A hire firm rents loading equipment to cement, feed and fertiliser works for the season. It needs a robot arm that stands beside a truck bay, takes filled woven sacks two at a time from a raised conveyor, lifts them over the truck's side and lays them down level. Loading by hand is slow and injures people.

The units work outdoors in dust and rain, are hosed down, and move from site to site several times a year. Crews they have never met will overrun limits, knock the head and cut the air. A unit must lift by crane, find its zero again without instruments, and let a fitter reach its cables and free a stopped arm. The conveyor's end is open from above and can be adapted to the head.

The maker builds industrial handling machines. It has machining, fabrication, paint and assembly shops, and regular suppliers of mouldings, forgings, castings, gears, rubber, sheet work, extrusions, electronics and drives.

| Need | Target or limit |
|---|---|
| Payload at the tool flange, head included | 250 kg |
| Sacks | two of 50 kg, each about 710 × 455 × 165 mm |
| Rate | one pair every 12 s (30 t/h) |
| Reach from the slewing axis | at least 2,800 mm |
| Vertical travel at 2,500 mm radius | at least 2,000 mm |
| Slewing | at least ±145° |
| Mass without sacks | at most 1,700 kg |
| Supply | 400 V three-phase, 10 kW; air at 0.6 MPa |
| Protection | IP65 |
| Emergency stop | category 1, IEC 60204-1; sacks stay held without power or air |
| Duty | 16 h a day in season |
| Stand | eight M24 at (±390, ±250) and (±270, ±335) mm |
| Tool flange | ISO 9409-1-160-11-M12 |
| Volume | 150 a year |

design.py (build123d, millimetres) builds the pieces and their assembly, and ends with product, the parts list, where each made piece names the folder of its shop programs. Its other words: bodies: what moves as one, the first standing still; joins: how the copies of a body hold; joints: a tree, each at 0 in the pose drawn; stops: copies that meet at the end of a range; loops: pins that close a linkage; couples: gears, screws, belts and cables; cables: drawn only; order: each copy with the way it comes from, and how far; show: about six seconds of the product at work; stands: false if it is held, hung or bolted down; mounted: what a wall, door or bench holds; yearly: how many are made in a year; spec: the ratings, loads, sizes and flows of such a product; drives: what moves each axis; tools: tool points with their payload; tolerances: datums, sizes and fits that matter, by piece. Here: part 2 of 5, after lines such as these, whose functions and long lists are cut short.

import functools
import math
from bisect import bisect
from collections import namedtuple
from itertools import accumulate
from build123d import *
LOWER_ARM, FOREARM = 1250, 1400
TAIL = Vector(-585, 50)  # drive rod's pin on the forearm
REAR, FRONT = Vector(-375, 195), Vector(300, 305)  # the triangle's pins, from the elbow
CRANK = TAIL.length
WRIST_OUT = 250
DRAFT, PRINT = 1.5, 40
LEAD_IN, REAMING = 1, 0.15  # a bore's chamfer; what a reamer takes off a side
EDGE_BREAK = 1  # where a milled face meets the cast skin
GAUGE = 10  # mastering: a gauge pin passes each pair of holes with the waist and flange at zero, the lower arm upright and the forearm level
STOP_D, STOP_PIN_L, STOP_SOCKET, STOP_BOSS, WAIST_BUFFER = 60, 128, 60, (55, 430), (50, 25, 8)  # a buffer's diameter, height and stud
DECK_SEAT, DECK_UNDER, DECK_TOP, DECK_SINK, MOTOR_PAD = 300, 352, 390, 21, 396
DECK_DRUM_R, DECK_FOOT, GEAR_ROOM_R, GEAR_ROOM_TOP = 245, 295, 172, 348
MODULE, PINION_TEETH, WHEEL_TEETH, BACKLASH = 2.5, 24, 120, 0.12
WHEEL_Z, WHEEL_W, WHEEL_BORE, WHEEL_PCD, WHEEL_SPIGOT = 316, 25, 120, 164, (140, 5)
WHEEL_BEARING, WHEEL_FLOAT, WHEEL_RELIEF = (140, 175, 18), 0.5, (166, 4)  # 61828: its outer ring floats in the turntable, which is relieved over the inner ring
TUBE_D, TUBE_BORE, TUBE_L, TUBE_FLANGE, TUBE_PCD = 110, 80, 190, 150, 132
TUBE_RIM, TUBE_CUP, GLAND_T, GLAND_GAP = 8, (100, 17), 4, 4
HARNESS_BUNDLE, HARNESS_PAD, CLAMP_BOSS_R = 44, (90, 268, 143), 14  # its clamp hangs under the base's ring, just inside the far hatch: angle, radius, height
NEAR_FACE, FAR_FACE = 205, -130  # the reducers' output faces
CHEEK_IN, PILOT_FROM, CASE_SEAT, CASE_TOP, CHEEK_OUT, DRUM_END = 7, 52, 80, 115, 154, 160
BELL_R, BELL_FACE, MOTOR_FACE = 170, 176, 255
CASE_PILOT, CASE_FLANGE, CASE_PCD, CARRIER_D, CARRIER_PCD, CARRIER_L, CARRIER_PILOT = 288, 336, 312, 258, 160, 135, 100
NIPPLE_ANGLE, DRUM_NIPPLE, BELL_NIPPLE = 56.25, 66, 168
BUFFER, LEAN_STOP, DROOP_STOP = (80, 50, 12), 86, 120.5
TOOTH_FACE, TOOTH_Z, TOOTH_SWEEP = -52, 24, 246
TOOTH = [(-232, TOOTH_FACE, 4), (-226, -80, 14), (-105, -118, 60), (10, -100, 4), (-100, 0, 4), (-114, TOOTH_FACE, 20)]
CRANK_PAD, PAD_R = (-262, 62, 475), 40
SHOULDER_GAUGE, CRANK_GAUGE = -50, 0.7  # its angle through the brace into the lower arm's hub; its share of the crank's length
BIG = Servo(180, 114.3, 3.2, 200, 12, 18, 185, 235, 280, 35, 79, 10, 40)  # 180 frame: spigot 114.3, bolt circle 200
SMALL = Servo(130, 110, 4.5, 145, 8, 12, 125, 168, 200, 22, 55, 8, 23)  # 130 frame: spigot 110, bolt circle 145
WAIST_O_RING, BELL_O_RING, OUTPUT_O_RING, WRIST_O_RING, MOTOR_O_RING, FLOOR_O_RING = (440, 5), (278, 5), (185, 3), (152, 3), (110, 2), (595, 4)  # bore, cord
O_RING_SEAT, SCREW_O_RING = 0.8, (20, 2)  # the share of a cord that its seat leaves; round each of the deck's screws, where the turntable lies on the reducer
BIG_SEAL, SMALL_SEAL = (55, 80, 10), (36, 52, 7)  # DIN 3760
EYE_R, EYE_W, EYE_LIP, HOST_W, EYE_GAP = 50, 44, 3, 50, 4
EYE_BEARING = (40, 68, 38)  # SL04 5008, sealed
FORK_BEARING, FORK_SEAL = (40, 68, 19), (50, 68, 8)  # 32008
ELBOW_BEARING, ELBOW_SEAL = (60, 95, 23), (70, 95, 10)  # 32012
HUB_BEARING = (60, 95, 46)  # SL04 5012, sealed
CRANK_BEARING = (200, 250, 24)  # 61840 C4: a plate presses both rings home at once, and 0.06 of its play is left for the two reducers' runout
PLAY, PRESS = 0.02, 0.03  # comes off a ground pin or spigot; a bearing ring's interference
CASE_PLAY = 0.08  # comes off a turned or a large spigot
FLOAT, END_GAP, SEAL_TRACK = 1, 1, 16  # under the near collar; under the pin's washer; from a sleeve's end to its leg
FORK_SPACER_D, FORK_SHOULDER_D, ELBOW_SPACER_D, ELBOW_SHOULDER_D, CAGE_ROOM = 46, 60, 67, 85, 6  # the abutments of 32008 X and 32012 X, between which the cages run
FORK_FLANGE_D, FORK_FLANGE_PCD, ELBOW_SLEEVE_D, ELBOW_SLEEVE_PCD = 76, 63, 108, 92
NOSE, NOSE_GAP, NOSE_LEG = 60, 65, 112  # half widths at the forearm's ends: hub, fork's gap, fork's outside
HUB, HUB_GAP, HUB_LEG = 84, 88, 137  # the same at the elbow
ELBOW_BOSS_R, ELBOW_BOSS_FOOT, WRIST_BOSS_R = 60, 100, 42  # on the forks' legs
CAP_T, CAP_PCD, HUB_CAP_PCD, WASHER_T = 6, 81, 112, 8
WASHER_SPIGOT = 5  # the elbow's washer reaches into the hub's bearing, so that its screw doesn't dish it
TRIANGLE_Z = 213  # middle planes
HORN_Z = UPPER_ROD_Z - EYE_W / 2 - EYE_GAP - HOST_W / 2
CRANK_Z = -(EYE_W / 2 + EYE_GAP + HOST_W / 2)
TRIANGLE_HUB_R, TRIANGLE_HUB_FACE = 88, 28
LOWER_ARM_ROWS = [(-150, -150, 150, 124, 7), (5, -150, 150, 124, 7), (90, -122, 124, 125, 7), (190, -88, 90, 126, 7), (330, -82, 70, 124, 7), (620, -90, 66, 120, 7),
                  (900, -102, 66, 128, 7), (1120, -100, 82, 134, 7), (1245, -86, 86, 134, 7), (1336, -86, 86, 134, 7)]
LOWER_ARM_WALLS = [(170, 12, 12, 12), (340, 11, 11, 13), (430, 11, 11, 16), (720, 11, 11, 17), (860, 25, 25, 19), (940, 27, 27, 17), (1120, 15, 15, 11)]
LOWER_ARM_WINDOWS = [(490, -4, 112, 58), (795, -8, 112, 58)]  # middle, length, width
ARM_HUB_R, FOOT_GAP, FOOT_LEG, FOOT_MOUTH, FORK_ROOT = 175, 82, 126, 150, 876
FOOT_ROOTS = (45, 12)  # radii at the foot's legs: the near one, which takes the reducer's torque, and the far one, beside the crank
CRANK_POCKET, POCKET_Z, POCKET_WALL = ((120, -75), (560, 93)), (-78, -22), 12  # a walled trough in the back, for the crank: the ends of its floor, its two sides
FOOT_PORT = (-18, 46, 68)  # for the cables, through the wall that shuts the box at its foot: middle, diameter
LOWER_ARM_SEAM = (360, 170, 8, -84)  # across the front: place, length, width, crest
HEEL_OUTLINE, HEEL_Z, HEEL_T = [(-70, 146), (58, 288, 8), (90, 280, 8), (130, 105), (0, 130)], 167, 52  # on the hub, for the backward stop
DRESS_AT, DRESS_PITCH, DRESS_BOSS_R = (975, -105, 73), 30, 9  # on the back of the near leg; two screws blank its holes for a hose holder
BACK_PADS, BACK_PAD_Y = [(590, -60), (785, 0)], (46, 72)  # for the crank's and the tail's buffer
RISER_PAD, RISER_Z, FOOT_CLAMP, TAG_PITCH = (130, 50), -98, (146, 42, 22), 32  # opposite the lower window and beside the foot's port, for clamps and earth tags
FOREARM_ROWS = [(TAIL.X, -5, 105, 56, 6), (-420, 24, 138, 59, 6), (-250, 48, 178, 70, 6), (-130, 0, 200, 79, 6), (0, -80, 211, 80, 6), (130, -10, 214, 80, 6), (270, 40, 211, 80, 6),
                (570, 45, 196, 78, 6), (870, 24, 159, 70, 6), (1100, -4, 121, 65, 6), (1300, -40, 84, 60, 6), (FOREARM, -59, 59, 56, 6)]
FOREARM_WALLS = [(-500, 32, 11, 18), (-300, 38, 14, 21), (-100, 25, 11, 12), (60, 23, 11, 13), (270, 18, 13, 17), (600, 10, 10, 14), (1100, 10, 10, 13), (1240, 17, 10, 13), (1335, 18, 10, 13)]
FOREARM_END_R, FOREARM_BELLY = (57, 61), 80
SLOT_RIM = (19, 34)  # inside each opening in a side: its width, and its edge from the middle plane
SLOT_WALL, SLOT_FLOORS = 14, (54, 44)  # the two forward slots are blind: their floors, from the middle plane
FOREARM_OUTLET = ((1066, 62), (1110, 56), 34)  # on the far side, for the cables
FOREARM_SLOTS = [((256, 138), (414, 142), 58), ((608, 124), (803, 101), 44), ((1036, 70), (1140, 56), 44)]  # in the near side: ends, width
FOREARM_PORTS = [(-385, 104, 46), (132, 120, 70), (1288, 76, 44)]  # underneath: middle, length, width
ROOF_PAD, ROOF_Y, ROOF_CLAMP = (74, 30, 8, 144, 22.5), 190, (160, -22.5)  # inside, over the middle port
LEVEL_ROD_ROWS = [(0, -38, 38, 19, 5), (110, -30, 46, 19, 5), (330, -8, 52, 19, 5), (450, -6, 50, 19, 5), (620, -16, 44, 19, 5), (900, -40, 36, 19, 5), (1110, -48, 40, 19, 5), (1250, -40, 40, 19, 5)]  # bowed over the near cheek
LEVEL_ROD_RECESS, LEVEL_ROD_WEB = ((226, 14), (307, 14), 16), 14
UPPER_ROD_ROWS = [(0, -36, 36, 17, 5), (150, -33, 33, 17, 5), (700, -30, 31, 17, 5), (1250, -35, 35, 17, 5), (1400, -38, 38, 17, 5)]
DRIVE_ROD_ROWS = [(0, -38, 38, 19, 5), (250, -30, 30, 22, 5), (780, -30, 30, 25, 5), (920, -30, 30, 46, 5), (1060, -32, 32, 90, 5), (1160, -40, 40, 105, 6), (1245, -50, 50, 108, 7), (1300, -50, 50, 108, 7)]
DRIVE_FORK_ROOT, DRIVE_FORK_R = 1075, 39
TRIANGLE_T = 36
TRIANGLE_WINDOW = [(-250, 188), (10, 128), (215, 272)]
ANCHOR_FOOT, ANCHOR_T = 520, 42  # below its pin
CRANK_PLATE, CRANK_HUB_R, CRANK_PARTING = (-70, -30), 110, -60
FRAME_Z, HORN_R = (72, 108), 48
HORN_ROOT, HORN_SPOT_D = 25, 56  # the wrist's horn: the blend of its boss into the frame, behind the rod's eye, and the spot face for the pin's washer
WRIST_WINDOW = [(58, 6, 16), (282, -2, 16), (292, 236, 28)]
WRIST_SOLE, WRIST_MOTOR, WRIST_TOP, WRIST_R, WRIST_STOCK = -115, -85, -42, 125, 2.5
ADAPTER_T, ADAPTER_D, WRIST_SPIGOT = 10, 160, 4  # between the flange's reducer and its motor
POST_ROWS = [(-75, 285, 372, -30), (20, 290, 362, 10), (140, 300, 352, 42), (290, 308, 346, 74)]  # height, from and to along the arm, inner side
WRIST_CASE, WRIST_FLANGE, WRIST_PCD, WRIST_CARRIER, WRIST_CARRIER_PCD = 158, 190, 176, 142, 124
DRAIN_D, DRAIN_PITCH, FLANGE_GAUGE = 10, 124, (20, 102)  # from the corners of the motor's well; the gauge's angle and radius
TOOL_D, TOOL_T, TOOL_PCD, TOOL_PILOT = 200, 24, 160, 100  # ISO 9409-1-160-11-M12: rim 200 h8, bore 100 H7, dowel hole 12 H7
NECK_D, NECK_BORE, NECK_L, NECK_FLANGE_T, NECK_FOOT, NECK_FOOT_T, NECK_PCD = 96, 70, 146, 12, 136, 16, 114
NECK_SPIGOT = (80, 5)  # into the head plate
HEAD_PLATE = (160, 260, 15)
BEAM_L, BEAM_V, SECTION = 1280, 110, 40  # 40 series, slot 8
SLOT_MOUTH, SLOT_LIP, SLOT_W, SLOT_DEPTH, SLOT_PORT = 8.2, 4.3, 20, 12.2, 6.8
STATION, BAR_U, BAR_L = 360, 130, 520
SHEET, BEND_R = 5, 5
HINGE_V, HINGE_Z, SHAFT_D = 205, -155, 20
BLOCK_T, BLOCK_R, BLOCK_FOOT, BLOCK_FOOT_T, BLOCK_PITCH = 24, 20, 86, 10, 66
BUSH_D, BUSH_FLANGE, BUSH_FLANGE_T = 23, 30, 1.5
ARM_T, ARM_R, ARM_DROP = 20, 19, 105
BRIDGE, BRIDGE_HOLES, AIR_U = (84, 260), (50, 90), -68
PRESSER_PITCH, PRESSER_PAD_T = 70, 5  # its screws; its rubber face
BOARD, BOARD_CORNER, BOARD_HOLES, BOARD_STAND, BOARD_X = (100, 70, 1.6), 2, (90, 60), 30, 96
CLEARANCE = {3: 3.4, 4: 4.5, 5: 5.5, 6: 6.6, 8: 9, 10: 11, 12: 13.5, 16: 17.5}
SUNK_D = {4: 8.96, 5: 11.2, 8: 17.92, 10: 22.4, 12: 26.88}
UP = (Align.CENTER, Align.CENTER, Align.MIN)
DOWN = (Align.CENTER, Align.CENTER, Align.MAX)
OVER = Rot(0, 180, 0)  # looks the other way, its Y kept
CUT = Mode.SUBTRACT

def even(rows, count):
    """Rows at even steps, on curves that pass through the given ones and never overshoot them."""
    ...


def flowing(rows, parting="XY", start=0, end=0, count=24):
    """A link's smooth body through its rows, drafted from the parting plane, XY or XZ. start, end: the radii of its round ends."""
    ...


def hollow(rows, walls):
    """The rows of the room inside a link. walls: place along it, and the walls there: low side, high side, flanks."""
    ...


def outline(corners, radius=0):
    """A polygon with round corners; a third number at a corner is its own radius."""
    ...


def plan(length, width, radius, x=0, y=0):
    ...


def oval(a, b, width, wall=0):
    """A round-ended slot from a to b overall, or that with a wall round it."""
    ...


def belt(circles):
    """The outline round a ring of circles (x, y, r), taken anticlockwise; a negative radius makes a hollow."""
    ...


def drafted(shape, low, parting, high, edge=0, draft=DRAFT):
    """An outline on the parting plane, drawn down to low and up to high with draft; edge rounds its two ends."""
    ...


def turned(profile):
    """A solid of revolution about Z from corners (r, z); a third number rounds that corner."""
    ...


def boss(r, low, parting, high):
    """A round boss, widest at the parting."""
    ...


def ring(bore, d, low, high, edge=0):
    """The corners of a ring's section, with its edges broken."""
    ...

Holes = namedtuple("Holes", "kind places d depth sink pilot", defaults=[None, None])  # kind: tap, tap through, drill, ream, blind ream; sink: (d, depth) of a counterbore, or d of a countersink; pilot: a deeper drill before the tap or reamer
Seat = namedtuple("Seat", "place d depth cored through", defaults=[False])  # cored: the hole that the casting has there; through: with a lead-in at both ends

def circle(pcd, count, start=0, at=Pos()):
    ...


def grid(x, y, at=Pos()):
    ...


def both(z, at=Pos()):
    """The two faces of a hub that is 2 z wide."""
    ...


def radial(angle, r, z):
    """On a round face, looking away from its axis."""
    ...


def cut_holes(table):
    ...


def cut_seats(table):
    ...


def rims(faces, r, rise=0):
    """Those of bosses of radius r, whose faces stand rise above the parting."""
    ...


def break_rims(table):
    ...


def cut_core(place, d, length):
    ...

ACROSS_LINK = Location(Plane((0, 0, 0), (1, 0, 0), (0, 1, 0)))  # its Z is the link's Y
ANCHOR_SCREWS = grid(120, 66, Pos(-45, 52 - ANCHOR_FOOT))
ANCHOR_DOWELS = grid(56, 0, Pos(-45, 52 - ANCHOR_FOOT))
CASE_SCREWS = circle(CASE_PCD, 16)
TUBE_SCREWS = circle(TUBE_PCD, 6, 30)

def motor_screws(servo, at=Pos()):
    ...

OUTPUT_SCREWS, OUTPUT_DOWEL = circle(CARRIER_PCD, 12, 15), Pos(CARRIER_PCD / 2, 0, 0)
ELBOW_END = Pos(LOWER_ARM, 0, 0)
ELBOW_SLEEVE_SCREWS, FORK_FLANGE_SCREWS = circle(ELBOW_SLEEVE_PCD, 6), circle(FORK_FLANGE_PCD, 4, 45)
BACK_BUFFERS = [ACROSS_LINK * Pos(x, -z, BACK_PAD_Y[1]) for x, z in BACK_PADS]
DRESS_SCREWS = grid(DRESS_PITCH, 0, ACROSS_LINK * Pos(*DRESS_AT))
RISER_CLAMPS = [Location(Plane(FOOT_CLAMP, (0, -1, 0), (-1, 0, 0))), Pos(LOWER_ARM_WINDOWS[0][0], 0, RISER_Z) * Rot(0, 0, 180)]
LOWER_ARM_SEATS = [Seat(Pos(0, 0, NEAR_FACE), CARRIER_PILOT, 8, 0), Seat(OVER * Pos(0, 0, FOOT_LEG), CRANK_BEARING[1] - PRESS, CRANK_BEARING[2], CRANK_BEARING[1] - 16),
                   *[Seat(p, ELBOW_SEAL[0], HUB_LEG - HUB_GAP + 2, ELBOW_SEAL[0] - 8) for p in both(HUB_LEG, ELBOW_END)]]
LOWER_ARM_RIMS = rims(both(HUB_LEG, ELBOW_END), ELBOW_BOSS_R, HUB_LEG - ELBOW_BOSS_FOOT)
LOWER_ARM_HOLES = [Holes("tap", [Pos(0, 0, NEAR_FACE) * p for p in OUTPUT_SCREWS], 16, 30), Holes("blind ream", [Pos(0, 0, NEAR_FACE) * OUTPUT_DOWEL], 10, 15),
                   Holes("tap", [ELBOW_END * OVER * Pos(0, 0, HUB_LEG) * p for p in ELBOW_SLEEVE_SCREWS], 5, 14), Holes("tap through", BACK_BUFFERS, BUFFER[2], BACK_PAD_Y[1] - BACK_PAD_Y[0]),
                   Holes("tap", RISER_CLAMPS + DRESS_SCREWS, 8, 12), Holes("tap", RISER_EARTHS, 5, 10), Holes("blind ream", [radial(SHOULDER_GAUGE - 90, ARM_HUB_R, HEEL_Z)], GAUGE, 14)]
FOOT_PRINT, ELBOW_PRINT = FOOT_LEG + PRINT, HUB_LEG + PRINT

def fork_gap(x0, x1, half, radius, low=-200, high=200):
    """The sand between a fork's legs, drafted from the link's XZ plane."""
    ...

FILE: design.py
def foot_gap():
    """The same in the lower arm's foot, where each leg has its own root."""
    near, far = FOOT_ROOTS
    gap = outline([(-200, -FOOT_GAP), (FOOT_MOUTH, -FOOT_GAP, near), (FOOT_MOUTH, FOOT_GAP), (-200, FOOT_GAP)], far)
    return drafted(gap, -170, 0, 170, draft=1).moved(ACROSS_LINK)


def heel():
    with BuildPart() as tooth:
        extrude(Pos(0, 0, HEEL_Z) * outline(HEEL_OUTLINE), HEEL_T, both=True)
        add(drafted(plan(2 * ARM_HUB_R, HEEL_T, 5, 0, -HEEL_Z), 100, 100, 300).moved(ACROSS_LINK), mode=Mode.INTERSECT)
    return tooth.part


@functools.cache
def lower_arm_skin(stock=0):
    with BuildPart() as arm:
        add(flowing(LOWER_ARM_ROWS, "XZ", 150, 86, 40))
        add(turned([(0, 100), (140, 100), (ARM_HUB_R, 140, 12), (ARM_HUB_R, NEAR_FACE - 11, 3), (CARRIER_D / 2 - 3, NEAR_FACE - 3), (CARRIER_D / 2 - 3, NEAR_FACE + stock), (0, NEAR_FACE + stock)]))
        with Locations(OVER):
            add(boss(CRANK_BEARING[1] / 2 + 14, 95, 95, FOOT_LEG + stock))
        with Locations(*both(0, ELBOW_END)):
            add(boss(ELBOW_BOSS_R, ELBOW_BOSS_FOOT, ELBOW_BOSS_FOOT, HUB_LEG + stock))
        add(heel())
        with Locations(*BACK_BUFFERS):
            add(boss(PAD_R, -20, -20, 0))
        with Locations(*DRESS_SCREWS):
            add(boss(DRESS_BOSS_R, -14, -14, stock))
        x, length, width, crest = LOWER_ARM_SEAM
        add(drafted(plan(width, length, 3, x), crest, crest + 12, crest + 12, draft=3).moved(ACROSS_LINK))
    return arm.part


def crank_pocket(wall=0):
    """The trough that the crank swings into, or that with its wall round it."""
    a, b = (Vector(end) for end in CRANK_POCKET)
    width, depth = POCKET_Z[1] - POCKET_Z[0] + 2 * wall, 250
    with BuildPart() as trough:
        with BuildSketch(Plane(a, (0, 0, -1), b - a)):
            add(plan(width, depth, 8 + wall, -sum(POCKET_Z) / 2, depth / 2 - wall))
        extrude(amount=(b - a).length)
    return trough.part


@functools.cache
def lower_arm_room():
    """The core: the hollow, both forks' gaps, the crank's trough, the windows, and the bores as cast."""
    with BuildPart() as room:
        add(flowing(hollow(LOWER_ARM_ROWS, LOWER_ARM_WALLS), "XZ", count=14))
        add(crank_pocket(POCKET_WALL), mode=CUT)
        add(foot_gap())
        with Locations(RISER_CLAMPS[0]):
            Cylinder(CLAMP_BOSS_R, 10, align=DOWN, mode=CUT)
        add(crank_pocket())
        add(fork_gap(FORK_ROOT, LOWER_ARM + 200, HUB_GAP + 2, 80, -150, 150))
        with Locations(Pos(FOOT_MOUTH, *FOOT_PORT[:2]) * Rot(0, 90, 0)):
            Cylinder(FOOT_PORT[2] / 2, 2 * FOOT_ROOTS[0])
        with Locations(*BACK_BUFFERS):
            Cylinder(PAD_R, BACK_PAD_Y[1] - BACK_PAD_Y[0], align=DOWN, mode=CUT)
        with Locations(RISER_CLAMPS[1]):
            add(drafted(plan(*RISER_PAD, 20), -20, -20, 0), mode=CUT)
        for x, y, length, width in LOWER_ARM_WINDOWS:
            with BuildSketch(Plane.XY.offset(50)):
                add(oval((x - length / 2, y), (x + length / 2, y), width))
            extrude(amount=115)
        add(turned([(0, 60), (122, 60), (122, NEAR_FACE - 44, 14), (0, NEAR_FACE - 44)]))
        cut_from = FOOT_GAP - 20
        with Locations(OVER * Pos(0, 0, cut_from)):
            Cylinder(LOWER_ARM_SEATS[1].cored / 2, FOOT_PRINT - cut_from, align=UP)
        with Locations(ELBOW_END):
            Cylinder(LOWER_ARM_SEATS[2].cored / 2, 2 * ELBOW_PRINT)
    return room.part


def make_lower_arm():
    with BuildPart() as arm:
        add(lower_arm_skin())
        add(lower_arm_room(), mode=CUT)
        break_rims(LOWER_ARM_RIMS)
        cut_seats(LOWER_ARM_SEATS)
        cut_holes(LOWER_ARM_HOLES)
    return arm.part


FOREARM_PIVOTS = [Pos(TAIL), Pos(FOREARM, 0, 0)]
ELBOW_SEAT, FORK_SEAT = ELBOW_BEARING[2] + ELBOW_SEAL[2] + 1, FORK_BEARING[2] + FORK_SEAL[2] + 1
ELBOW_CORE, FORK_CORE = ELBOW_SHOULDER_D - 5, FORK_SHOULDER_D - 5
FORK_FACES = [p for pivot in FOREARM_PIVOTS for p in both(NOSE, pivot)]
FOREARM_SEATS = [*[Seat(p, ELBOW_BEARING[1] - PRESS, ELBOW_SEAT, ELBOW_CORE) for p in both(HUB)], *[Seat(p, FORK_BEARING[1] - PRESS, FORK_SEAT, FORK_CORE) for p in FORK_FACES],
                 *[Seat(p, ELBOW_SHOULDER_D, CAGE_ROOM, ELBOW_CORE) for p in both(HUB - ELBOW_SEAT)], *[Seat(p * Pos(0, 0, -FORK_SEAT), FORK_SHOULDER_D, CAGE_ROOM, FORK_CORE) for p in FORK_FACES]]
PIVOT_PORTS = [radial(270, FOREARM_BELLY, 0), *[pivot * radial(angle, r, 0) for pivot, angle, r in zip(FOREARM_PIVOTS, (150, 60), FOREARM_END_R)]]  # for grease
CLAMP_PAD = (30, 62, 8, 1215, 38), -66  # on the far side: its plan and its face
FOREARM_CLAMP = Pos(1213, 27, CLAMP_PAD[1]) * OVER * Rot(0, 0, 11)
INNER_CLAMP = Pos(ROOF_CLAMP[0], ROOF_Y, ROOF_CLAMP[1]) * Rot(90, 0, 0)
FOREARM_EARTH = INNER_CLAMP * Pos(-TAG_PITCH, 0, 0) * Rot(0, 0, 180)
FOREARM_HOLES = [Holes("tap through", [FOREARM_CLAMP], 8, 18), Holes("tap", [INNER_CLAMP], 8, 12), Holes("tap", [FOREARM_EARTH], 5, 10),
                 Holes("tap", PIVOT_PORTS, 10, 12, pilot=FOREARM_BELLY - ELBOW_CORE / 2 + 2)]


@functools.cache
def forearm_skin(stock=0):
    with BuildPart() as arm:
        add(flowing(FOREARM_ROWS, count=26))
        add(boss(70, -HUB - stock, 0, HUB + stock))
        add(drafted(plan(*CLAMP_PAD[0]), CLAMP_PAD[1], CLAMP_PAD[1] + 10, CLAMP_PAD[1] + 10))
        for slot, floor in zip(FOREARM_SLOTS[1:], SLOT_FLOORS):
            add(drafted(oval(*slot), floor, HUB, HUB, 6), mode=CUT)
        for pivot, r in zip(FOREARM_PIVOTS, FOREARM_END_R):
            half = [(r - 1.5, NOSE - 2, 12), (43.2, NOSE - 2), (43, NOSE + stock), (0, NOSE + stock)]
            with Locations(pivot):
                add(turned([(a, -z, *corner) for a, z, *corner in half[::-1]] + [(r, 0)] + half))
    return arm.part


def underside(x):
    rows = even([(r[0], r[1], r[2], r[3], r[3]) for r in FOREARM_ROWS], 200)
    return min(rows, key=lambda r: abs(r[0] - x))[1]


def round_core(d, half):
    """A plain core through a hub, with a tapered print at each end."""
    r, end = d / 2, half + 4
    return turned([(0, -end - 25), (r - 3, -end - 25), (r, -end), (r, end), (r - 3, end + 25), (0, end + 25)])


@functools.cache
def forearm_room():
    with BuildPart() as room:
        add(flowing(hollow(FOREARM_ROWS, FOREARM_WALLS), count=22))
        window, *pockets = FOREARM_SLOTS
        add(drafted(oval(*window, SLOT_RIM[0]), SLOT_RIM[1], HUB, HUB), mode=CUT)
        add(drafted(oval(*FOREARM_OUTLET, SLOT_RIM[0]), -HUB, -HUB, -SLOT_RIM[1]), mode=CUT)
        for slot, floor in zip(pockets, SLOT_FLOORS):
            add(drafted(oval(*slot, SLOT_WALL), floor - SLOT_WALL, HUB, HUB, 12), mode=CUT)
        add(drafted(oval(*window), 0, 0, HUB + 20))
        add(drafted(oval(*FOREARM_OUTLET), -HUB - 20, 0, 0))
        for x, length, width in FOREARM_PORTS:
            with BuildSketch(Plane.XZ.offset(-underside(x) - 55)):
                add(oval((x - length / 2, 0), (x + length / 2, 0), width))
            extrude(amount=135)
        Cylinder(66, 2 * HUB + 50, mode=CUT)
        add(drafted(plan(*ROOF_PAD), ROOF_Y, ROOF_Y + 20, ROOF_Y + 20).moved(ACROSS_LINK), mode=CUT)
        add(round_core(ELBOW_CORE, HUB))
        with Locations(*FOREARM_PIVOTS):
            add(round_core(FORK_CORE, NOSE))
    return room.part


def make_forearm():
    with BuildPart() as arm:
        add(forearm_skin())
        add(forearm_room(), mode=CUT)
        cut_seats(FOREARM_SEATS)
        cut_holes(FOREARM_HOLES)
    return arm.part


def eye_seats(faces):
    """An eye's bearing goes in from its face, against a lip."""
    return [Seat(p, EYE_BEARING[1] - PRESS, EYE_W - EYE_LIP, EYE_BEARING[1] - 10) for p in faces]


CAP_SCREWS = circle(CAP_PCD, 4, 45)


def eye_holes(faces):
    return [Holes("tap", [face * p for face in faces for p in CAP_SCREWS], 4, 10)]


def host_seats(faces):
    return [Seat(p, EYE_BEARING[0], HOST_W, 0, through=True) for p in faces]


EYE_FACE = Pos(0, 0, EYE_W / 2)
LEVEL_ROD_EYES = [EYE_FACE, ELBOW_END * EYE_FACE]
UPPER_ROD_EYES = [OVER * EYE_FACE, Pos(FOREARM, 0, 0) * EYE_FACE]
DRIVE_ROD_SEATS = eye_seats([EYE_FACE]) + [Seat(p, FORK_SEAL[0], NOSE_LEG - NOSE_GAP + 2, 0) for p in both(NOSE_LEG, ELBOW_END)]


def fork_holes(fork):
    return Holes("tap", [fork * OVER * Pos(0, 0, NOSE_LEG) * p for p in FORK_FLANGE_SCREWS], 4, 12)


DRIVE_ROD_HOLES = [*eye_holes([EYE_FACE]), fork_holes(ELBOW_END)]
DRIVE_ROD_RIMS = rims(both(EYE_W / 2), EYE_R) + rims(both(NOSE_LEG, ELBOW_END), DRIVE_FORK_R)


def eye_rims(eyes):
    return rims([face for eye in eyes for face in both(EYE_W / 2, eye * Pos(0, 0, -EYE_W / 2))], EYE_R, EYE_W / 2)


def eye_core():
    """Its two drafts meet at the parting."""
    r = EYE_BEARING[1] / 2 - 5
    return turned([(0, -40), (r + 1, -40), (r, 0), (r + 1, 40), (0, 40)])


def rod_casting(rows, stock=0):
    with BuildPart() as rod:
        add(flowing(rows, count=14))
        with Locations((0, 0), (rows[-1][0], 0)):
            add(boss(EYE_R, -EYE_W / 2 - stock, 0, EYE_W / 2 + stock))
            add(eye_core(), mode=CUT)
        if rows is LEVEL_ROD_ROWS:
            with Locations(Pos(), Pos(0, 2 * LEVEL_ROD_RECESS[0][1], 0) * Rot(180, 0, 0)):
                add(drafted(oval(*LEVEL_ROD_RECESS), LEVEL_ROD_WEB, EYE_W / 2, EYE_W / 2, draft=8), mode=CUT)
    return rod.part


def make_rod(rows, eyes):
    with BuildPart() as rod:
        add(rod_casting(rows))
        break_rims(eye_rims(eyes))
        cut_seats(eye_seats(eyes))
        cut_holes(eye_holes(eyes))
    return rod.part


def make_level_rod():
    return make_rod(LEVEL_ROD_ROWS, LEVEL_ROD_EYES)


def make_upper_rod():
    return make_rod(UPPER_ROD_ROWS, UPPER_ROD_EYES)


def drive_rod_casting(stock=0):
    with BuildPart() as rod:
        add(flowing(DRIVE_ROD_ROWS, "XZ", 0, 50, 40))
        Cylinder(EYE_R, EYE_W + 2 * stock)
        with Locations(ELBOW_END):
            Cylinder(DRIVE_FORK_R, 2 * (NOSE_LEG + stock))
        add(drafted(plan(400, 2 * NOSE_GAP, 58, DRIVE_FORK_ROOT + 200), -70, 0, 70, draft=-1).moved(ACROSS_LINK), mode=CUT)
    return rod.part


def make_drive_rod():
    with BuildPart() as rod:
        add(drive_rod_casting())
        break_rims(DRIVE_ROD_RIMS)
        cut_seats(DRIVE_ROD_SEATS)
        cut_core(EYE_FACE, EYE_BEARING[1] - 10, EYE_W)
        cut_holes(DRIVE_ROD_HOLES)
    return rod.part


HOST_FACE = Pos(0, 0, HOST_W / 2)
HUB_FACE = Pos(0, 0, TRIANGLE_HUB_FACE)
HUB_CAP_SCREWS = circle(HUB_CAP_PCD, 6)
TRIANGLE_SEATS = host_seats([Pos(REAR) * HOST_FACE, Pos(FRONT) * HOST_FACE]) + [Seat(HUB_FACE, HUB_BEARING[1] - PRESS, TRIANGLE_HUB_FACE + HOST_W / 2 - EYE_LIP, HUB_BEARING[1] - 11)]
TRIANGLE_RIMS = [*rims([HUB_FACE, OVER * HOST_FACE], TRIANGLE_HUB_R - 14, HOST_W / 2), *rims([face for pin in (REAR, FRONT) for face in both(HOST_W / 2, Pos(pin))], HORN_R - 9, HOST_W / 2)]
TRIANGLE_HOLES = [Holes("tap", [HUB_FACE * p for p in HUB_CAP_SCREWS], 5, 12)]


def triangle_casting(stock=0):
    with BuildPart() as triangle:
        add(drafted(belt([(0, 0, TRIANGLE_HUB_R), (388, -78, -300), (FRONT.X, FRONT.Y, HORN_R), (REAR.X, REAR.Y, HORN_R), (-419, -282, -400)]), -TRIANGLE_T / 2, 0, TRIANGLE_T / 2, 6))
        add(drafted(outline(TRIANGLE_WINDOW, 16), -TRIANGLE_T, 0, TRIANGLE_T, draft=-2), mode=CUT)
        add(boss(TRIANGLE_HUB_R - 14, -HOST_W / 2 - stock, 0, TRIANGLE_HUB_FACE + stock))
        with Locations(REAR, FRONT):
            add(boss(HORN_R - 9, -HOST_W / 2 - stock, 0, HOST_W / 2 + stock))
        r = TRIANGLE_SEATS[2].cored / 2
        add(turned([(0, -40), (r + 1, -40), (r, 0), (r + 1, 40), (0, 40)]), mode=CUT)
    return triangle.part


def make_triangle():
    with BuildPart() as triangle:
        add(triangle_casting())
        break_rims(TRIANGLE_RIMS)
        cut_seats(TRIANGLE_SEATS)
        cut_holes(TRIANGLE_HOLES)
    return triangle.part


ANCHOR_PAD, ANCHOR_PAD_CORNER = (-45, 52 - ANCHOR_FOOT, 160, 106), 18  # middle, length, height
ANCHOR_RIMS = rims(both(HOST_W / 2), HORN_R - 9, HOST_W / 2)
ANCHOR_HOLES = [Holes("drill", [HOST_FACE * p for p in ANCHOR_SCREWS], CLEARANCE[16], HOST_W + 1), Holes("ream", [HOST_FACE * p for p in ANCHOR_DOWELS], 12, HOST_W + 1),
                Holes("ream", [Pos(TAIL * CRANK_GAUGE - REAR) * Pos(0, 0, ANCHOR_T / 2)], GAUGE, ANCHOR_T + 1)]


def anchor_casting(stock=0):
    x, y, length, height = ANCHOR_PAD
    with BuildPart() as anchor:
        add(drafted(belt([(0, 0, HORN_R + 2), (-62, -110, 36), (x - 62, y - 35, 28), (x + 62, y - 35, 28), (x + 66, y + 60, 24), (330, -200, -310)]), -ANCHOR_T / 2, 0, ANCHOR_T / 2, 6))
        add(boss(HORN_R - 9, -HOST_W / 2 - stock, 0, HOST_W / 2 + stock))
        add(drafted(plan(length, height, ANCHOR_PAD_CORNER, x, y), -HOST_W / 2 - stock, 0, HOST_W / 2 + stock))
    return anchor.part


def make_anchor():
    with BuildPart() as anchor:
        add(anchor_casting())
        chamfer([e for k in (0, -1) for e in anchor.faces().group_by(Axis.Z)[k].sort_by(Axis.Y)[0].edges()], EDGE_BREAK)
        break_rims(ANCHOR_RIMS)
        cut_seats(host_seats([HOST_FACE]))
        cut_holes(ANCHOR_HOLES)
    return anchor.part


CRANK_FACE = OVER * Pos(0, 0, -FAR_FACE)
CRANK_PIN = Pos(CRANK, 0, CRANK_Z)
CRANK_JOURNAL = FOOT_LEG - CRANK_BEARING[2]  # where the bearing's shoulder lies
CRANK_SEATS = host_seats([CRANK_PIN * HOST_FACE]) + [Seat(CRANK_FACE, CARRIER_PILOT, 8, 0)]
CRANK_RIMS = [rim for face in both(HOST_W / 2) for rim in rims([CRANK_PIN * face], HORN_R - 9, abs(CRANK_Z + face.position.Z - CRANK_PARTING))]
CRANK_WEB = 18
CRANK_HOLES = [Holes("tap", [CRANK_FACE * p for p in OUTPUT_SCREWS], 16, 30), Holes("blind ream", [CRANK_FACE * OUTPUT_DOWEL], 10, 15),
               Holes("ream", [Pos(CRANK * CRANK_GAUGE, 0, CRANK_PLATE[0] + CRANK_WEB)], GAUGE, CRANK_WEB + 1)]


def crank_core():
    return turned([(0, FAR_FACE + 42), (70, FAR_FACE + 42, 14), (76, TOOTH_Z), (74, TOOTH_Z + PRINT), (0, TOOTH_Z + PRINT)])


def crank_casting(stock=0):
    with BuildPart() as crank:
        add(drafted(belt([(0, 0, CRANK_HUB_R), (CRANK, 0, 52)]), CRANK_PLATE[0], CRANK_PARTING, CRANK_PLATE[1], 5))
        add(boss(CRANK_HUB_R - 4, FAR_FACE - stock, CRANK_PARTING, TOOTH_Z))
        with Locations((CRANK, 0)):
            add(boss(HORN_R - 9, CRANK_Z - HOST_W / 2 - stock, CRANK_PARTING, CRANK_Z + HOST_W / 2 + stock))
        with Locations(Rot(0, 0, DROOP_STOP - math.degrees(math.atan2(TAIL.Y, TAIL.X)))):
            add(drafted(outline(TOOTH), CRANK_PLATE[0] + 2, CRANK_PARTING, TOOTH_Z, draft=1.1))
        add(crank_core(), mode=CUT)
        add(drafted(belt([(175, 0, 55), (CRANK - 100, 0, 28)]), CRANK_PLATE[0] + CRANK_WEB, CRANK_PLATE[0] + CRANK_WEB, 0, draft=-3), mode=CUT)
    return crank.part


def make_crank():
    r = (CRANK_BEARING[0] + PRESS) / 2
    with BuildPart() as crank:
        add(crank_casting())
        add(turned([(r - LEAD_IN, FAR_FACE), (r - LEAD_IN, FAR_FACE - 1), (r + 20, FAR_FACE - 1), (r + 20, -CRANK_JOURNAL), (r, -CRANK_JOURNAL), (r, FAR_FACE + LEAD_IN)]), mode=CUT)
        break_rims(CRANK_RIMS)
        cut_seats(CRANK_SEATS)
        cut_holes(CRANK_HOLES)
    return crank.part


UPRIGHT = Pos(WRIST_OUT, 0, 0) * ACROSS_LINK  # on the flange axis, Z up
WRIST_SCREWS = circle(WRIST_PCD, 16, 11.25)
WRIST_UNDER = UPRIGHT * Pos(0, 0, WRIST_SOLE) * OVER
MOTOR_ROOM = SMALL.frame + 10
WRIST_SEATS = [*[Seat(p, FORK_SEAL[0], NOSE_LEG - NOSE_GAP + 2, 0) for p in both(NOSE_LEG)], *host_seats([Pos(FRONT) * Pos(0, 0, HORN_Z) * HOST_FACE]),
               Seat(WRIST_UNDER, ADAPTER_D, WRIST_MOTOR - WRIST_SOLE + 1, MOTOR_ROOM - 4)]
WRIST_RIMS = [*rims(both(NOSE_LEG), WRIST_BOSS_R, NOSE_LEG - sum(FRAME_Z) / 2), *rims([WRIST_SEATS[2].place], HORN_R - 9, HORN_Z + (HOST_W - sum(FRAME_Z)) / 2), *rims([WRIST_UNDER], WRIST_FLANGE / 2 + 5)]
WRIST_CLAMP = Pos(108, -53, -FRAME_Z[1]) * OVER * Rot(0, 0, 21)
WRIST_GAUGE = Rot(0, 0, FLANGE_GAUGE[0]) * Pos(FLANGE_GAUGE[1], 0, 0)
WRIST_HOLES = [Holes("tap", [WRIST_UNDER * p for p in WRIST_SCREWS], 8, 22, pilot=24.5), Holes("tap", [WRIST_CLAMP], 8, 18), fork_holes(Pos()),
               Holes("drill", [p for corner in grid(DRAIN_PITCH, 0, Pos(WRIST_OUT, WRIST_MOTOR + 3, 0)) for p in both(NOSE_LEG + 2, corner)], DRAIN_D, 48),
               Holes("ream", [UPRIGHT * WRIST_GAUGE * Pos(0, 0, WRIST_TOP)], GAUGE, WRIST_TOP - WRIST_SOLE + 1)]

def wrist_frame(stock):
    """The near side's A-frame, with the horn's boss blended into it."""
    middle, top, slope = sum(FRAME_Z) / 2, HORN_Z + HOST_W / 2 + stock, math.tan(math.radians(DRAFT))
    root, crown = (HORN_R - 9 - (z - middle) * slope for z in (FRAME_Z[1], top))
    with BuildPart() as frame:
        add(drafted(belt([(0, 0, 60), (180, -80, 34), (WRIST_OUT + 68, -76, 34), (FRONT.X, FRONT.Y, HORN_R + 1), (153, 330, -100), (-45, 158, -104)]), FRAME_Z[0], middle, top))
        with Locations(FRONT):
            add(turned([(crown, top), (root, FRAME_Z[1], HORN_ROOT), (2 * FRONT.length, FRAME_Z[1]), (2 * FRONT.length, top)]), mode=CUT)
        sides = [f for f in frame.faces() if any(abs(v.Z - middle) < 1 for v in f.vertices())]
        fillet([e for f in sides for e in f.edges() if all(abs(v.Z - middle) > 1 for v in e.vertices())], 7)
    return frame.part


def wrist_casting(stock=0):
    middle, x = sum(FRAME_Z) / 2, WRIST_OUT
    with BuildPart() as wrist:
        add(wrist_frame(stock))
        add(drafted(outline(WRIST_WINDOW, 16), FRAME_Z[0] - 9, middle, FRAME_Z[1] + 9, draft=-2), mode=CUT)
        add(drafted(belt([(0, 0, 58), (190, -72, 34), (x + 20, -74, 33)]), -FRAME_Z[1], -middle, -FRAME_Z[0], 7))
        add(drafted(outline([(82, -46), (82, -72), (180, -101), (x, -102), (x, -46)], 8), -middle, 0, middle))
        with Locations(UPRIGHT):
            add(turned([(0, WRIST_SOLE - stock), (WRIST_FLANGE / 2 + 5, WRIST_SOLE - stock), (WRIST_FLANGE / 2 + 5, WRIST_SOLE + 2), (WRIST_R + 3, WRIST_SOLE + 22, 12), (WRIST_R - 12, WRIST_TOP, 6), (0, WRIST_TOP)]))
        add(Solid.make_loft([(ACROSS_LINK * Pos(0, 0, z) * plan(x1 - x0, FRAME_Z[1] - 8 - inner, 12, (x0 + x1) / 2, -(FRAME_Z[1] - 8 + inner) / 2)).wire() for z, x0, x1, inner in POST_ROWS]))
        with Locations(*both(0)):
            add(boss(WRIST_BOSS_R, NOSE_GAP + 1, middle, NOSE_LEG + stock))
        with Locations(Pos(FRONT) * Pos(0, 0, HORN_Z - HOST_W / 2 - stock)):
            Cylinder(HORN_SPOT_D / 2, 60, align=DOWN, mode=CUT)
        with BuildSketch(Plane(UPRIGHT).offset(WRIST_MOTOR - 3)):
            RectangleRounded(MOTOR_ROOM, MOTOR_ROOM, 10)
        extrude(amount=420, mode=CUT)
        cut_core(WRIST_UNDER * Pos(0, 0, 10), WRIST_SEATS[-1].cored, 45)
        cut_core(Pos(x, WRIST_MOTOR, -NOSE_LEG - WRIST_STOCK), 2 * WRIST_R, 30)  # a flat foot on the far side
    return wrist.part


def make_wrist():
    with BuildPart() as wrist:
        add(wrist_casting())
        break_rims(WRIST_RIMS)
        cut_seats(WRIST_SEATS)
        cut_holes(WRIST_HOLES)
    return wrist.part


# ================================================================ turned pieces: corners (r, z) of their sections
def make_turned(profile, holes=()):
    with BuildPart() as piece:
        add(turned(profile))
        cut_holes(holes)
    return piece.part


def pin_profile(d, length, head, head_t):
    """A headed pin; z = 0 lies under the head."""
    r = (d - PLAY) / 2
    return [(0, -length), (r - LEAD_IN, -length), (r, LEAD_IN - length), (r, 0), (head / 2, 0), (head / 2, head_t - 1), (head / 2 - 1, head_t), (0, head_t)]


def pin_holes(length, d):
    return [Holes("tap", [OVER * Pos(0, 0, length)], d, 2 * d + 2)]


def cap_profile(d, seat, spigot, thick, room, deep):
    """A bearing's cap; z = 0 lies on the eye, and its spigot holds the outer ring."""
    r = seat / 2 - 0.05
    return [(room / 2, -spigot), (r - 0.5, -spigot), (r, 0.5 - spigot), (r, 0), (d / 2, 0), (d / 2, thick - 1.5), (d / 2 - 1.5, thick), (0, thick), (0, deep - spigot), (room / 2, deep - spigot)]


def sleeve_profile(bore, d, length, *collar):
    """A sleeve through a fork's leg, on which the lip seal runs; z = 0 lies on the leg."""
    a, r, top = bore / 2, (d - PLAY) / 2, collar[-1][1]
    return [(a + 0.5, -length), (r - LEAD_IN, -length), (r, LEAD_IN - length), (r, 0), *collar, (a + 0.5, top), (a, top - 0.5), (a, 0.5 - length)]


def washer_profile(d, screw, spigot_d=0):
    """z = 0 is the face that bears."""
    sunk, hole, r = SUNK_D[screw] / 2, CLEARANCE[screw] / 2, spigot_d / 2
    under = [(hole, -WASHER_SPIGOT), (r - 0.5, -WASHER_SPIGOT), (r, 0.5 - WASHER_SPIGOT), (r, 0)] if spigot_d else [(hole, 0)]
    return [*under, (d / 2 - 0.5, 0), (d / 2, 0.5), (d / 2, WASHER_T - 1), (d / 2 - 1, WASHER_T), (sunk, WASHER_T), (hole, WASHER_T - sunk + hole)]


EYE_SPIGOT = EYE_W - EYE_LIP - EYE_BEARING[2]
ROD_PIN_L = EYE_W - EYE_SPIGOT + EYE_GAP + HOST_W - END_GAP
SLEEVE_T, ELBOW_SLEEVE_T = 4, 6
FORK_PIN_L = 2 * (NOSE_LEG + SLEEVE_T) + FLOAT - END_GAP
HUB_BEARING_Z = TRIANGLE_Z - HOST_W / 2 + EYE_LIP
HUB_SPIGOT = TRIANGLE_Z + TRIANGLE_HUB_FACE - HUB_BEARING_Z - HUB_BEARING[2]
ELBOW_SHAFT_L = HUB_LEG + ELBOW_SLEEVE_T + HUB_BEARING_Z + HUB_BEARING[2] - WASHER_SPIGOT - END_GAP
ROD_PIN, FORK_PIN = pin_profile(EYE_BEARING[0], ROD_PIN_L, 50, 5), pin_profile(FORK_BEARING[0], FORK_PIN_L, 56, 5)
ELBOW_SHAFT = pin_profile(ELBOW_BEARING[0], ELBOW_SHAFT_L, 80, 8)
ROD_PIN_HOLES, FORK_PIN_HOLES, ELBOW_SHAFT_HOLES = pin_holes(ROD_PIN_L, 10), pin_holes(FORK_PIN_L, 10), pin_holes(ELBOW_SHAFT_L, 12)
PIN_SPACER = ring(EYE_BEARING[0] + 0.1, 50, 0, EYE_GAP + EYE_LIP, 0.5)
PIN_WASHER, ELBOW_WASHER = washer_profile(52, 10), washer_profile(72, 12, HUB_BEARING[0] - CASE_PLAY)
EYE_CAP = cap_profile(2 * EYE_R - 4, EYE_BEARING[1], EYE_SPIGOT, CAP_T, 58, 6)
HUB_CAP = cap_profile(130, HUB_BEARING[1], HUB_SPIGOT, 9, 82, 9.5)
EYE_CAP_HOLES = [Holes("drill", [Pos(0, 0, CAP_T) * p for p in CAP_SCREWS], CLEARANCE[4], CAP_T + 1, SUNK_D[4])]
HUB_CAP_HOLES = [Holes("drill", [Pos(0, 0, 9) * p for p in HUB_CAP_SCREWS], CLEARANCE[5], 10, SUNK_D[5])]
FORK_REACH, ELBOW_REACH = NOSE_LEG - NOSE + FORK_SEAT - FORK_BEARING[2], HUB_LEG - HUB + ELBOW_SEAT - ELBOW_BEARING[2]
FORK_SLEEVE = sleeve_profile(FORK_BEARING[0], FORK_SEAL[0], FORK_REACH + FLOAT, (35, 0), (35, SLEEVE_T - 1), (34, SLEEVE_T))
FORK_FLANGE = sleeve_profile(FORK_BEARING[0], FORK_SEAL[0], FORK_REACH, (FORK_FLANGE_D / 2, 0), (FORK_FLANGE_D / 2, SLEEVE_T - 1), (FORK_FLANGE_D / 2 - 1, SLEEVE_T))
ELBOW_SLEEVE = sleeve_profile(ELBOW_BEARING[0], ELBOW_SEAL[0], ELBOW_REACH, (ELBOW_SLEEVE_D / 2, 0), (ELBOW_SLEEVE_D / 2, ELBOW_SLEEVE_T - 1), (ELBOW_SLEEVE_D / 2 - 1, ELBOW_SLEEVE_T))
FORK_FLANGE_HOLES = [Holes("drill", [Pos(0, 0, SLEEVE_T) * p for p in FORK_FLANGE_SCREWS], CLEARANCE[4], SLEEVE_T + 1, SUNK_D[4])]
ELBOW_SLEEVE_HOLES = [Holes("drill", [Pos(0, 0, ELBOW_SLEEVE_T) * p for p in ELBOW_SLEEVE_SCREWS], CLEARANCE[5], ELBOW_SLEEVE_T + 1, SUNK_D[5])]
COLLAR_L = HUB_BEARING_Z - HUB_LEG - FLOAT
ELBOW_COLLAR = sleeve_profile(ELBOW_BEARING[0], ELBOW_SEAL[0], ELBOW_REACH + FLOAT, (42, 0), (42, COLLAR_L - 12), (36, COLLAR_L - 6), (36, COLLAR_L))
FORK_CONE, ELBOW_CONE = NOSE - FORK_SEAT, HUB - ELBOW_SEAT  # from the middle plane to a cone's inner face
FORK_SPACER = ring(FORK_BEARING[0] + 0.1, FORK_SPACER_D, -FORK_CONE, FORK_CONE, 0.3)
ELBOW_SPACER = ring(ELBOW_BEARING[0] + 0.1, ELBOW_SPACER_D, -ELBOW_CONE, ELBOW_CONE, 0.3)
STOP_R = (STOP_D - CASE_PLAY) / 2
WAIST_STOP = [(0, -STOP_PIN_L), (STOP_R - 2, -STOP_PIN_L), (STOP_R, 2 - STOP_PIN_L), (STOP_R, -LEAD_IN), (STOP_R - LEAD_IN, 0), (0, 0)]
WAIST_STOP_HOLES = [Holes("tap", [Pos()], 16, 40)]
TUBE_LEDGE = TUBE_RIM - TUBE_CUP[1]
CABLE_TUBE = [(TUBE_BORE / 2 + 4, -TUBE_L), (TUBE_D / 2 - 1.1, -TUBE_L), (TUBE_D / 2 - 0.1, 1 - TUBE_L), (TUBE_D / 2 - 0.1, 0), (TUBE_FLANGE / 2, 0), (TUBE_FLANGE / 2, TUBE_RIM - 1), (TUBE_FLANGE / 2 - 1, TUBE_RIM),
              (TUBE_CUP[0] / 2 + 2.5, TUBE_RIM), (TUBE_CUP[0] / 2, TUBE_RIM - 2.5), (TUBE_CUP[0] / 2, TUBE_LEDGE), (TUBE_BORE / 2 + 1, TUBE_LEDGE), (TUBE_BORE / 2, TUBE_LEDGE - 1), (TUBE_BORE / 2, 4 - TUBE_L)]
CABLE_TUBE_HOLES = [Holes("drill", [Pos(0, 0, TUBE_RIM) * p for p in TUBE_SCREWS], CLEARANCE[6], TUBE_RIM + 1)]

SEAL_Z, BELL_SHOULDER = MOTOR_FACE - 28, CARRIER_L + 10 + O_RING_SEAT * BELL_O_RING[1]
BELL = [(CASE_PILOT / 2 + LEAD_IN, CASE_TOP), (CASE_FLANGE / 2 - 1, CASE_TOP), (CASE_FLANGE / 2, CASE_TOP + 1), (CASE_FLANGE / 2, DRUM_END + 1), (BELL_R, DRUM_END + 1), (BELL_R, BELL_FACE - 1), (BELL_R - 1, BELL_FACE),
        (138, BELL_FACE), (118, MOTOR_FACE - 22), (118, MOTOR_FACE - 2), (116, MOTOR_FACE), (BIG.spigot / 2 + LEAD_IN, MOTOR_FACE), (BIG.spigot / 2, MOTOR_FACE - LEAD_IN), (BIG.spigot / 2, MOTOR_FACE - 18),
        (BIG_SEAL[1] / 2, MOTOR_FACE - 18), (BIG_SEAL[1] / 2, SEAL_Z), (34, SEAL_Z), (34, SEAL_Z - 10), (92, SEAL_Z - 10), (122, BELL_SHOULDER), (CASE_PILOT / 2, BELL_SHOULDER), (CASE_PILOT / 2, CASE_TOP + LEAD_IN)]
BELL_SINK = 11
BELL_PLUGS = circle(206, 2, 75, Pos(0, 0, MOTOR_FACE))  # the lower one drains the grease, and the upper one vents
BELL_PORT = radial(NIPPLE_ANGLE, BELL_R, BELL_NIPPLE)
BELL_HOLES = [Holes("drill", [Pos(0, 0, BELL_FACE) * p for p in CASE_SCREWS], CLEARANCE[12], BELL_FACE - CASE_TOP + 1, (20, BELL_SINK)), Holes("tap", motor_screws(BIG, Pos(0, 0, MOTOR_FACE)), 12, 22),
              Holes("tap", BELL_PLUGS, 10, 13, pilot=80), Holes("tap", [BELL_PORT], 10, 12, pilot=60)]

ADAPTER_H = WRIST_MOTOR - WRIST_SOLE + ADAPTER_T
ADAPTER_SEAL_Z, ADAPTER_RECESS = ADAPTER_H - 6 - SMALL_SEAL[2] - 1, WRIST_SPIGOT + O_RING_SEAT * WRIST_O_RING[1]
GLAND_R, GLAND_Z = SMALL.spigot / 2 + 1.32 * MOTOR_O_RING[1], ADAPTER_H - O_RING_SEAT * MOTOR_O_RING[1]  # the O-ring's step under the motor's flange
ADAPTER = [(WRIST_CASE / 2 + LEAD_IN, 0), (WRIST_FLANGE / 2 - 0.5, 0), (WRIST_FLANGE / 2, 0.5), (WRIST_FLANGE / 2, ADAPTER_T), ((ADAPTER_D - CASE_PLAY) / 2, ADAPTER_T), ((ADAPTER_D - CASE_PLAY) / 2, ADAPTER_H - LEAD_IN),
           (ADAPTER_D / 2 - LEAD_IN, ADAPTER_H), (GLAND_R, ADAPTER_H), (GLAND_R, GLAND_Z), (SMALL.spigot / 2 + 0.3, GLAND_Z), (SMALL.spigot / 2, GLAND_Z - 0.3), (SMALL.spigot / 2, ADAPTER_H - 6), (SMALL_SEAL[1] / 2 + LEAD_IN, ADAPTER_H - 6),
           (SMALL_SEAL[1] / 2, ADAPTER_H - 6 - LEAD_IN), (SMALL_SEAL[1] / 2, ADAPTER_SEAL_Z), (21, ADAPTER_SEAL_Z), (21, ADAPTER_RECESS), (WRIST_CASE / 2, ADAPTER_RECESS), (WRIST_CASE / 2, LEAD_IN)]
ADAPTER_HOLES = [Holes("drill", [OVER * p for p in WRIST_SCREWS], CLEARANCE[8], ADAPTER_T + 1), Holes("tap", motor_screws(SMALL, Pos(0, 0, ADAPTER_H)), 8, 16)]

TOOL_SCREWS, TOOL_DOWEL = circle(TOOL_PCD, 12)[1:], circle(TOOL_PCD, 12)[0]
FLANGE_SCREWS, FLANGE_DOWEL = circle(WRIST_CARRIER_PCD, 8, 22.5), Pos(0, WRIST_CARRIER_PCD / 2, 0)
TOOL_FLANGE = [(TOOL_PILOT / 2 + LEAD_IN, 0), (TOOL_D / 2 - 1, 0), (TOOL_D / 2, 1), (TOOL_D / 2, TOOL_T - 1), (TOOL_D / 2 - 1, TOOL_T), (TOOL_PILOT / 2 + LEAD_IN, TOOL_T),
               (TOOL_PILOT / 2, TOOL_T - LEAD_IN), (TOOL_PILOT / 2, LEAD_IN)]
TOOL_FLANGE_HOLES = [Holes("drill", [OVER * p for p in FLANGE_SCREWS], CLEARANCE[10], TOOL_T + 1, (18, 11)), Holes("tap through", [p * OVER for p in TOOL_SCREWS], 12, TOOL_T), Holes("blind ream", [TOOL_DOWEL * OVER], 12, 14),
                     Holes("ream", [OVER * FLANGE_DOWEL], 8, TOOL_T + 1)]
TOOL_NOTCH = Holes("drill", [WRIST_GAUGE * OVER], GAUGE, TOOL_T + 1)
NECK_SCREWS, NECK_DOWELS = circle(NECK_PCD, 6), circle(NECK_PCD, 2, 90)
NECK_END, NECK_SPIGOT_R = -NECK_L - NECK_SPIGOT[1], (NECK_SPIGOT[0] - CASE_PLAY) / 2
NECK = [(NECK_BORE / 2 + 1, NECK_END), (NECK_SPIGOT_R - LEAD_IN, NECK_END), (NECK_SPIGOT_R, NECK_END + LEAD_IN), (NECK_SPIGOT_R, -NECK_L),
        (NECK_FOOT / 2 - 1, -NECK_L), (NECK_FOOT / 2, 1 - NECK_L), (NECK_FOOT / 2, NECK_FOOT_T - NECK_L), (NECK_D / 2, NECK_FOOT_T - NECK_L), (NECK_D / 2, -NECK_FLANGE_T),
        (WRIST_FLANGE / 2, -NECK_FLANGE_T), (WRIST_FLANGE / 2, -1), (WRIST_FLANGE / 2 - 1, 0), ((TOOL_PILOT - CASE_PLAY) / 2, 0), ((TOOL_PILOT - CASE_PLAY) / 2, 5), (TOOL_PILOT / 2 - 1, 6), (NECK_BORE / 2, 6), (NECK_BORE / 2, NECK_END + 1)]
NECK_HOLES = [Holes("drill", TOOL_SCREWS, CLEARANCE[12], NECK_FLANGE_T + 1), Holes("blind ream", [TOOL_DOWEL], 12, 7), Holes("tap through", [Pos(0, 0, -NECK_L) * p * OVER for p in NECK_SCREWS], 10, NECK_FOOT_T),
              Holes("blind ream", [Pos(0, 0, -NECK_L) * p * OVER for p in NECK_DOWELS], 10, 11)]  # the dowels are shut in, so none can drop into the load
ARM_U = BAR_U + BLOCK_T / 2 + BUSH_FLANGE_T + 0.2 + ARM_T / 2
SHAFT_L = 2 * round(ARM_U + ARM_T / 2 + 3)
FLAP_SHAFT = [(0, -SHAFT_L / 2), (SHAFT_D / 2 - 1, -SHAFT_L / 2), (SHAFT_D / 2, 1 - SHAFT_L / 2), (SHAFT_D / 2, SHAFT_L / 2 - 1), (SHAFT_D / 2 - 1, SHAFT_L / 2), (0, SHAFT_L / 2)]  # ground shafting, h6


def tooth_ring(teeth):
    """Involute teeth at 20 degrees; one points along X."""
    pitch = MODULE * teeth / 2
    base, tip, root = pitch * math.cos(math.radians(20)), pitch + MODULE, pitch - 1.25 * MODULE
    involute = lambda r: math.tan(a := math.acos(min(base / r, 1))) - a
    half = lambda r: (math.pi * MODULE / 2 - BACKLASH) / (2 * pitch) + involute(pitch) - involute(r)
    at = lambda r, a: (r * math.cos(a), r * math.sin(a))
    foot = max(base, root)
    edges = []
    for k in range(teeth):
        a, following = 2 * math.pi * k / teeth, 2 * math.pi * (k + 1) / teeth
        for way in (-1, 1):
            edges.append(Edge.make_three_point_arc(*[at(r, a + way * half(r)) for r in (foot, (foot + tip) / 2 - 0.3, tip)]))
            if foot > root:
                edges.append(Edge.make_line(at(root, a + way * half(foot)), at(foot, a + way * half(foot))))
        edges += [Edge.make_line(at(tip, a - half(tip)), at(tip, a + half(tip))), Edge.make_line(at(root, a + half(foot)), at(root, following - half(foot)))]
    return Face(Wire(edges))


WHEEL_R, PINION_R = MODULE * (WHEEL_TEETH / 2 + 1), MODULE * (PINION_TEETH / 2 + 1)
WHEEL_FOOT, WHEEL_SHOULDER = DECK_SEAT - WHEEL_Z, GEAR_ROOM_TOP - WHEEL_Z
WHEEL_HUB = WHEEL_SHOULDER + WHEEL_BEARING[2] - 1
WHEEL_END, WHEEL_SPIGOT_R = WHEEL_FOOT - WHEEL_SPIGOT[1], (WHEEL_SPIGOT[0] - PLAY) / 2
WHEEL = [(WHEEL_BORE / 2, WHEEL_END), (WHEEL_SPIGOT_R - LEAD_IN, WHEEL_END), (WHEEL_SPIGOT_R, WHEEL_END + LEAD_IN), (WHEEL_SPIGOT_R, WHEEL_FOOT),
         (92, WHEEL_FOOT), (92, 0), (WHEEL_R, 0), (WHEEL_R, WHEEL_W), (73, WHEEL_W), (73, WHEEL_SHOULDER), (WHEEL_BEARING[0] / 2, WHEEL_SHOULDER),
         (WHEEL_BEARING[0] / 2, WHEEL_HUB - LEAD_IN), (WHEEL_BEARING[0] / 2 - LEAD_IN, WHEEL_HUB), (WHEEL_BORE / 2, WHEEL_HUB)]
WHEEL_SCREWS = circle(WHEEL_PCD, 8, 22.5)
WHEEL_HOLES = [Holes("drill", [Pos(0, 0, WHEEL_W) * p for p in WHEEL_SCREWS], CLEARANCE[8], WHEEL_W - WHEEL_FOOT + 1, (14, 9))]
PINION_W, PINION_L = WHEEL_W + 3, BIG.shaft_l - 3
PINION = [(BIG.shaft / 2, 0), (PINION_R, 0), (PINION_R, PINION_W), (25, PINION_W), (25, PINION_L - 1), (24, PINION_L), (BIG.shaft / 2 + LEAD_IN, PINION_L), (BIG.shaft / 2, PINION_L - LEAD_IN)]
KEYWAY, PINION_KEYWAY = 3.3, BIG.key + 0.07  # DIN 6885: depth in the hub; width 10 D10. The end screw clamps the pinion against the shaft's shoulder


def make_gear(profile, teeth, width, holes=()):
    root = MODULE * (teeth / 2 - 1.25)
    with BuildPart() as gear:
        add(make_turned([(min(r, root - 0.5), z) for r, z in profile], holes))
        with BuildSketch():
            add(tooth_ring(teeth))
            Circle(root - 1, mode=CUT)
        extrude(amount=width)
    return gear.part


def make_centre_gear():
    return make_gear(WHEEL, WHEEL_TEETH, WHEEL_W, WHEEL_HOLES)


def make_waist_pinion():
    with BuildPart() as gear:
        add(make_gear(PINION, PINION_TEETH, PINION_W))
        Box(BIG.shaft / 2 + KEYWAY, PINION_KEYWAY, PINION_L, align=(Align.MIN, Align.CENTER, Align.MIN), mode=CUT)
    return gear.part


# ================================================================ head: profiles, plates and blocks
def slot_outline(height):
    """A slotted profile, SECTION wide: one slot on each face of each square."""
    edge, cells = SECTION / 2, [(k + 0.5) * SECTION - height / 2 for k in range(height // SECTION)]
    half = [(SLOT_MOUTH / 2, 0), (SLOT_MOUTH / 2, SLOT_LIP), (SLOT_W / 2, SLOT_LIP), (SLOT_W / 2, 6.5), (4.3, SLOT_DEPTH)]
    slot = [(-a, d) for a, d in half] + half[::-1]
    side = [(edge, 1.5 - height / 2), *[(edge - d, y + a) for y in cells for a, d in slot], (edge, height / 2 - 1.5), (edge - 1.5, height / 2), *[(-a, height / 2 - d) for a, d in slot], (1.5 - edge, height / 2)]
    return side + [(-x, -y) for x, y in side], cells


BEAM_VOID = [(-7, -9), (7, -9), (16, 0), (7, 9), (-7, 9), (-16, 0)]


def make_profile(height, length):
    corners, cells = slot_outline(height)
    with BuildPart() as profile:
        with BuildSketch():
            Polygon(*corners, align=None)
            with Locations(*[(0, y) for y in cells]):
                Circle(SLOT_PORT / 2, mode=CUT)
            if len(cells) > 1:
                Polygon(*BEAM_VOID, align=None, mode=CUT)
        extrude(amount=length / 2, both=True)
    return profile.part


def make_plate(shape, holes=(), thick=SHEET):
    with BuildPart() as plate:
        extrude(shape, thick, dir=(0, 0, 1))
        cut_holes(holes)
    return plate.part


TOP = Pos(0, 0, SHEET)
PLATE_BEAM_SCREWS = [Pos(u, v * BEAM_V, 0) for v in (-1, 1) for u in (-60, 0, 60)]
HEAD_PLATE_HOLES = [Holes("drill", [Pos(0, 0, HEAD_PLATE[2]) * p for p in PLATE_BEAM_SCREWS], CLEARANCE[8], HEAD_PLATE[2] + 1),
                    Holes("drill", [Pos(0, 0, HEAD_PLATE[2]) * p for p in NECK_SCREWS], CLEARANCE[10], HEAD_PLATE[2] + 1), Holes("blind ream", [Pos(0, 0, HEAD_PLATE[2]) * p for p in NECK_DOWELS], 10, 10, pilot=11)]
HEAD_PLATE_SEAT = Seat(Pos(0, 0, HEAD_PLATE[2]), NECK_SPIGOT[0], HEAD_PLATE[2] + 0.5, 0)
HEAD_PLATE_CORNER = 10
BRIDGE_SCREWS, UNIT_SCREWS = grid(0, 2 * BEAM_V), grid(*BRIDGE_HOLES)
PRESSER_SCREWS = grid(0, PRESSER_PITCH)
# place and thread: power for the waist, shoulder, crank and flange; signals; air; the encoders' battery
PANEL_PLUGS = [(-122, 19, BIG.plug), (-65, 19, BIG.plug), (-8, 19, BIG.plug), (-94, -28, SMALL.plug), (-37, -25, 32), (-132, -29, 20), (18, -28, 24)]
PANEL_BUTTONS = [Pos(BOARD_X + 20 * (k - 1.5), 0, 0) for k in range(4)]
BOARD_SCREWS = grid(*BOARD_HOLES)
PANEL_EARTH = Pos(BOARD_X + 24, -18, 0)
PANEL_HOLES = [Holes("tap through", [TOP * Pos(BOARD_X, 0, 0) * p for p in BOARD_SCREWS], 3, SHEET), Holes("tap through", [TOP * p for p in PANEL_BUTTONS], 8, SHEET),
               Holes("tap through", [TOP * PANEL_EARTH], 5, SHEET)]


def pierced(shape, holes):
    """A flat outline with round holes, given as (places, d)."""
    with BuildSketch() as flat:
        add(shape)
        for places, d in holes:
            with Locations(*places):
                Circle(d / 2, mode=CUT)
    return flat.sketch
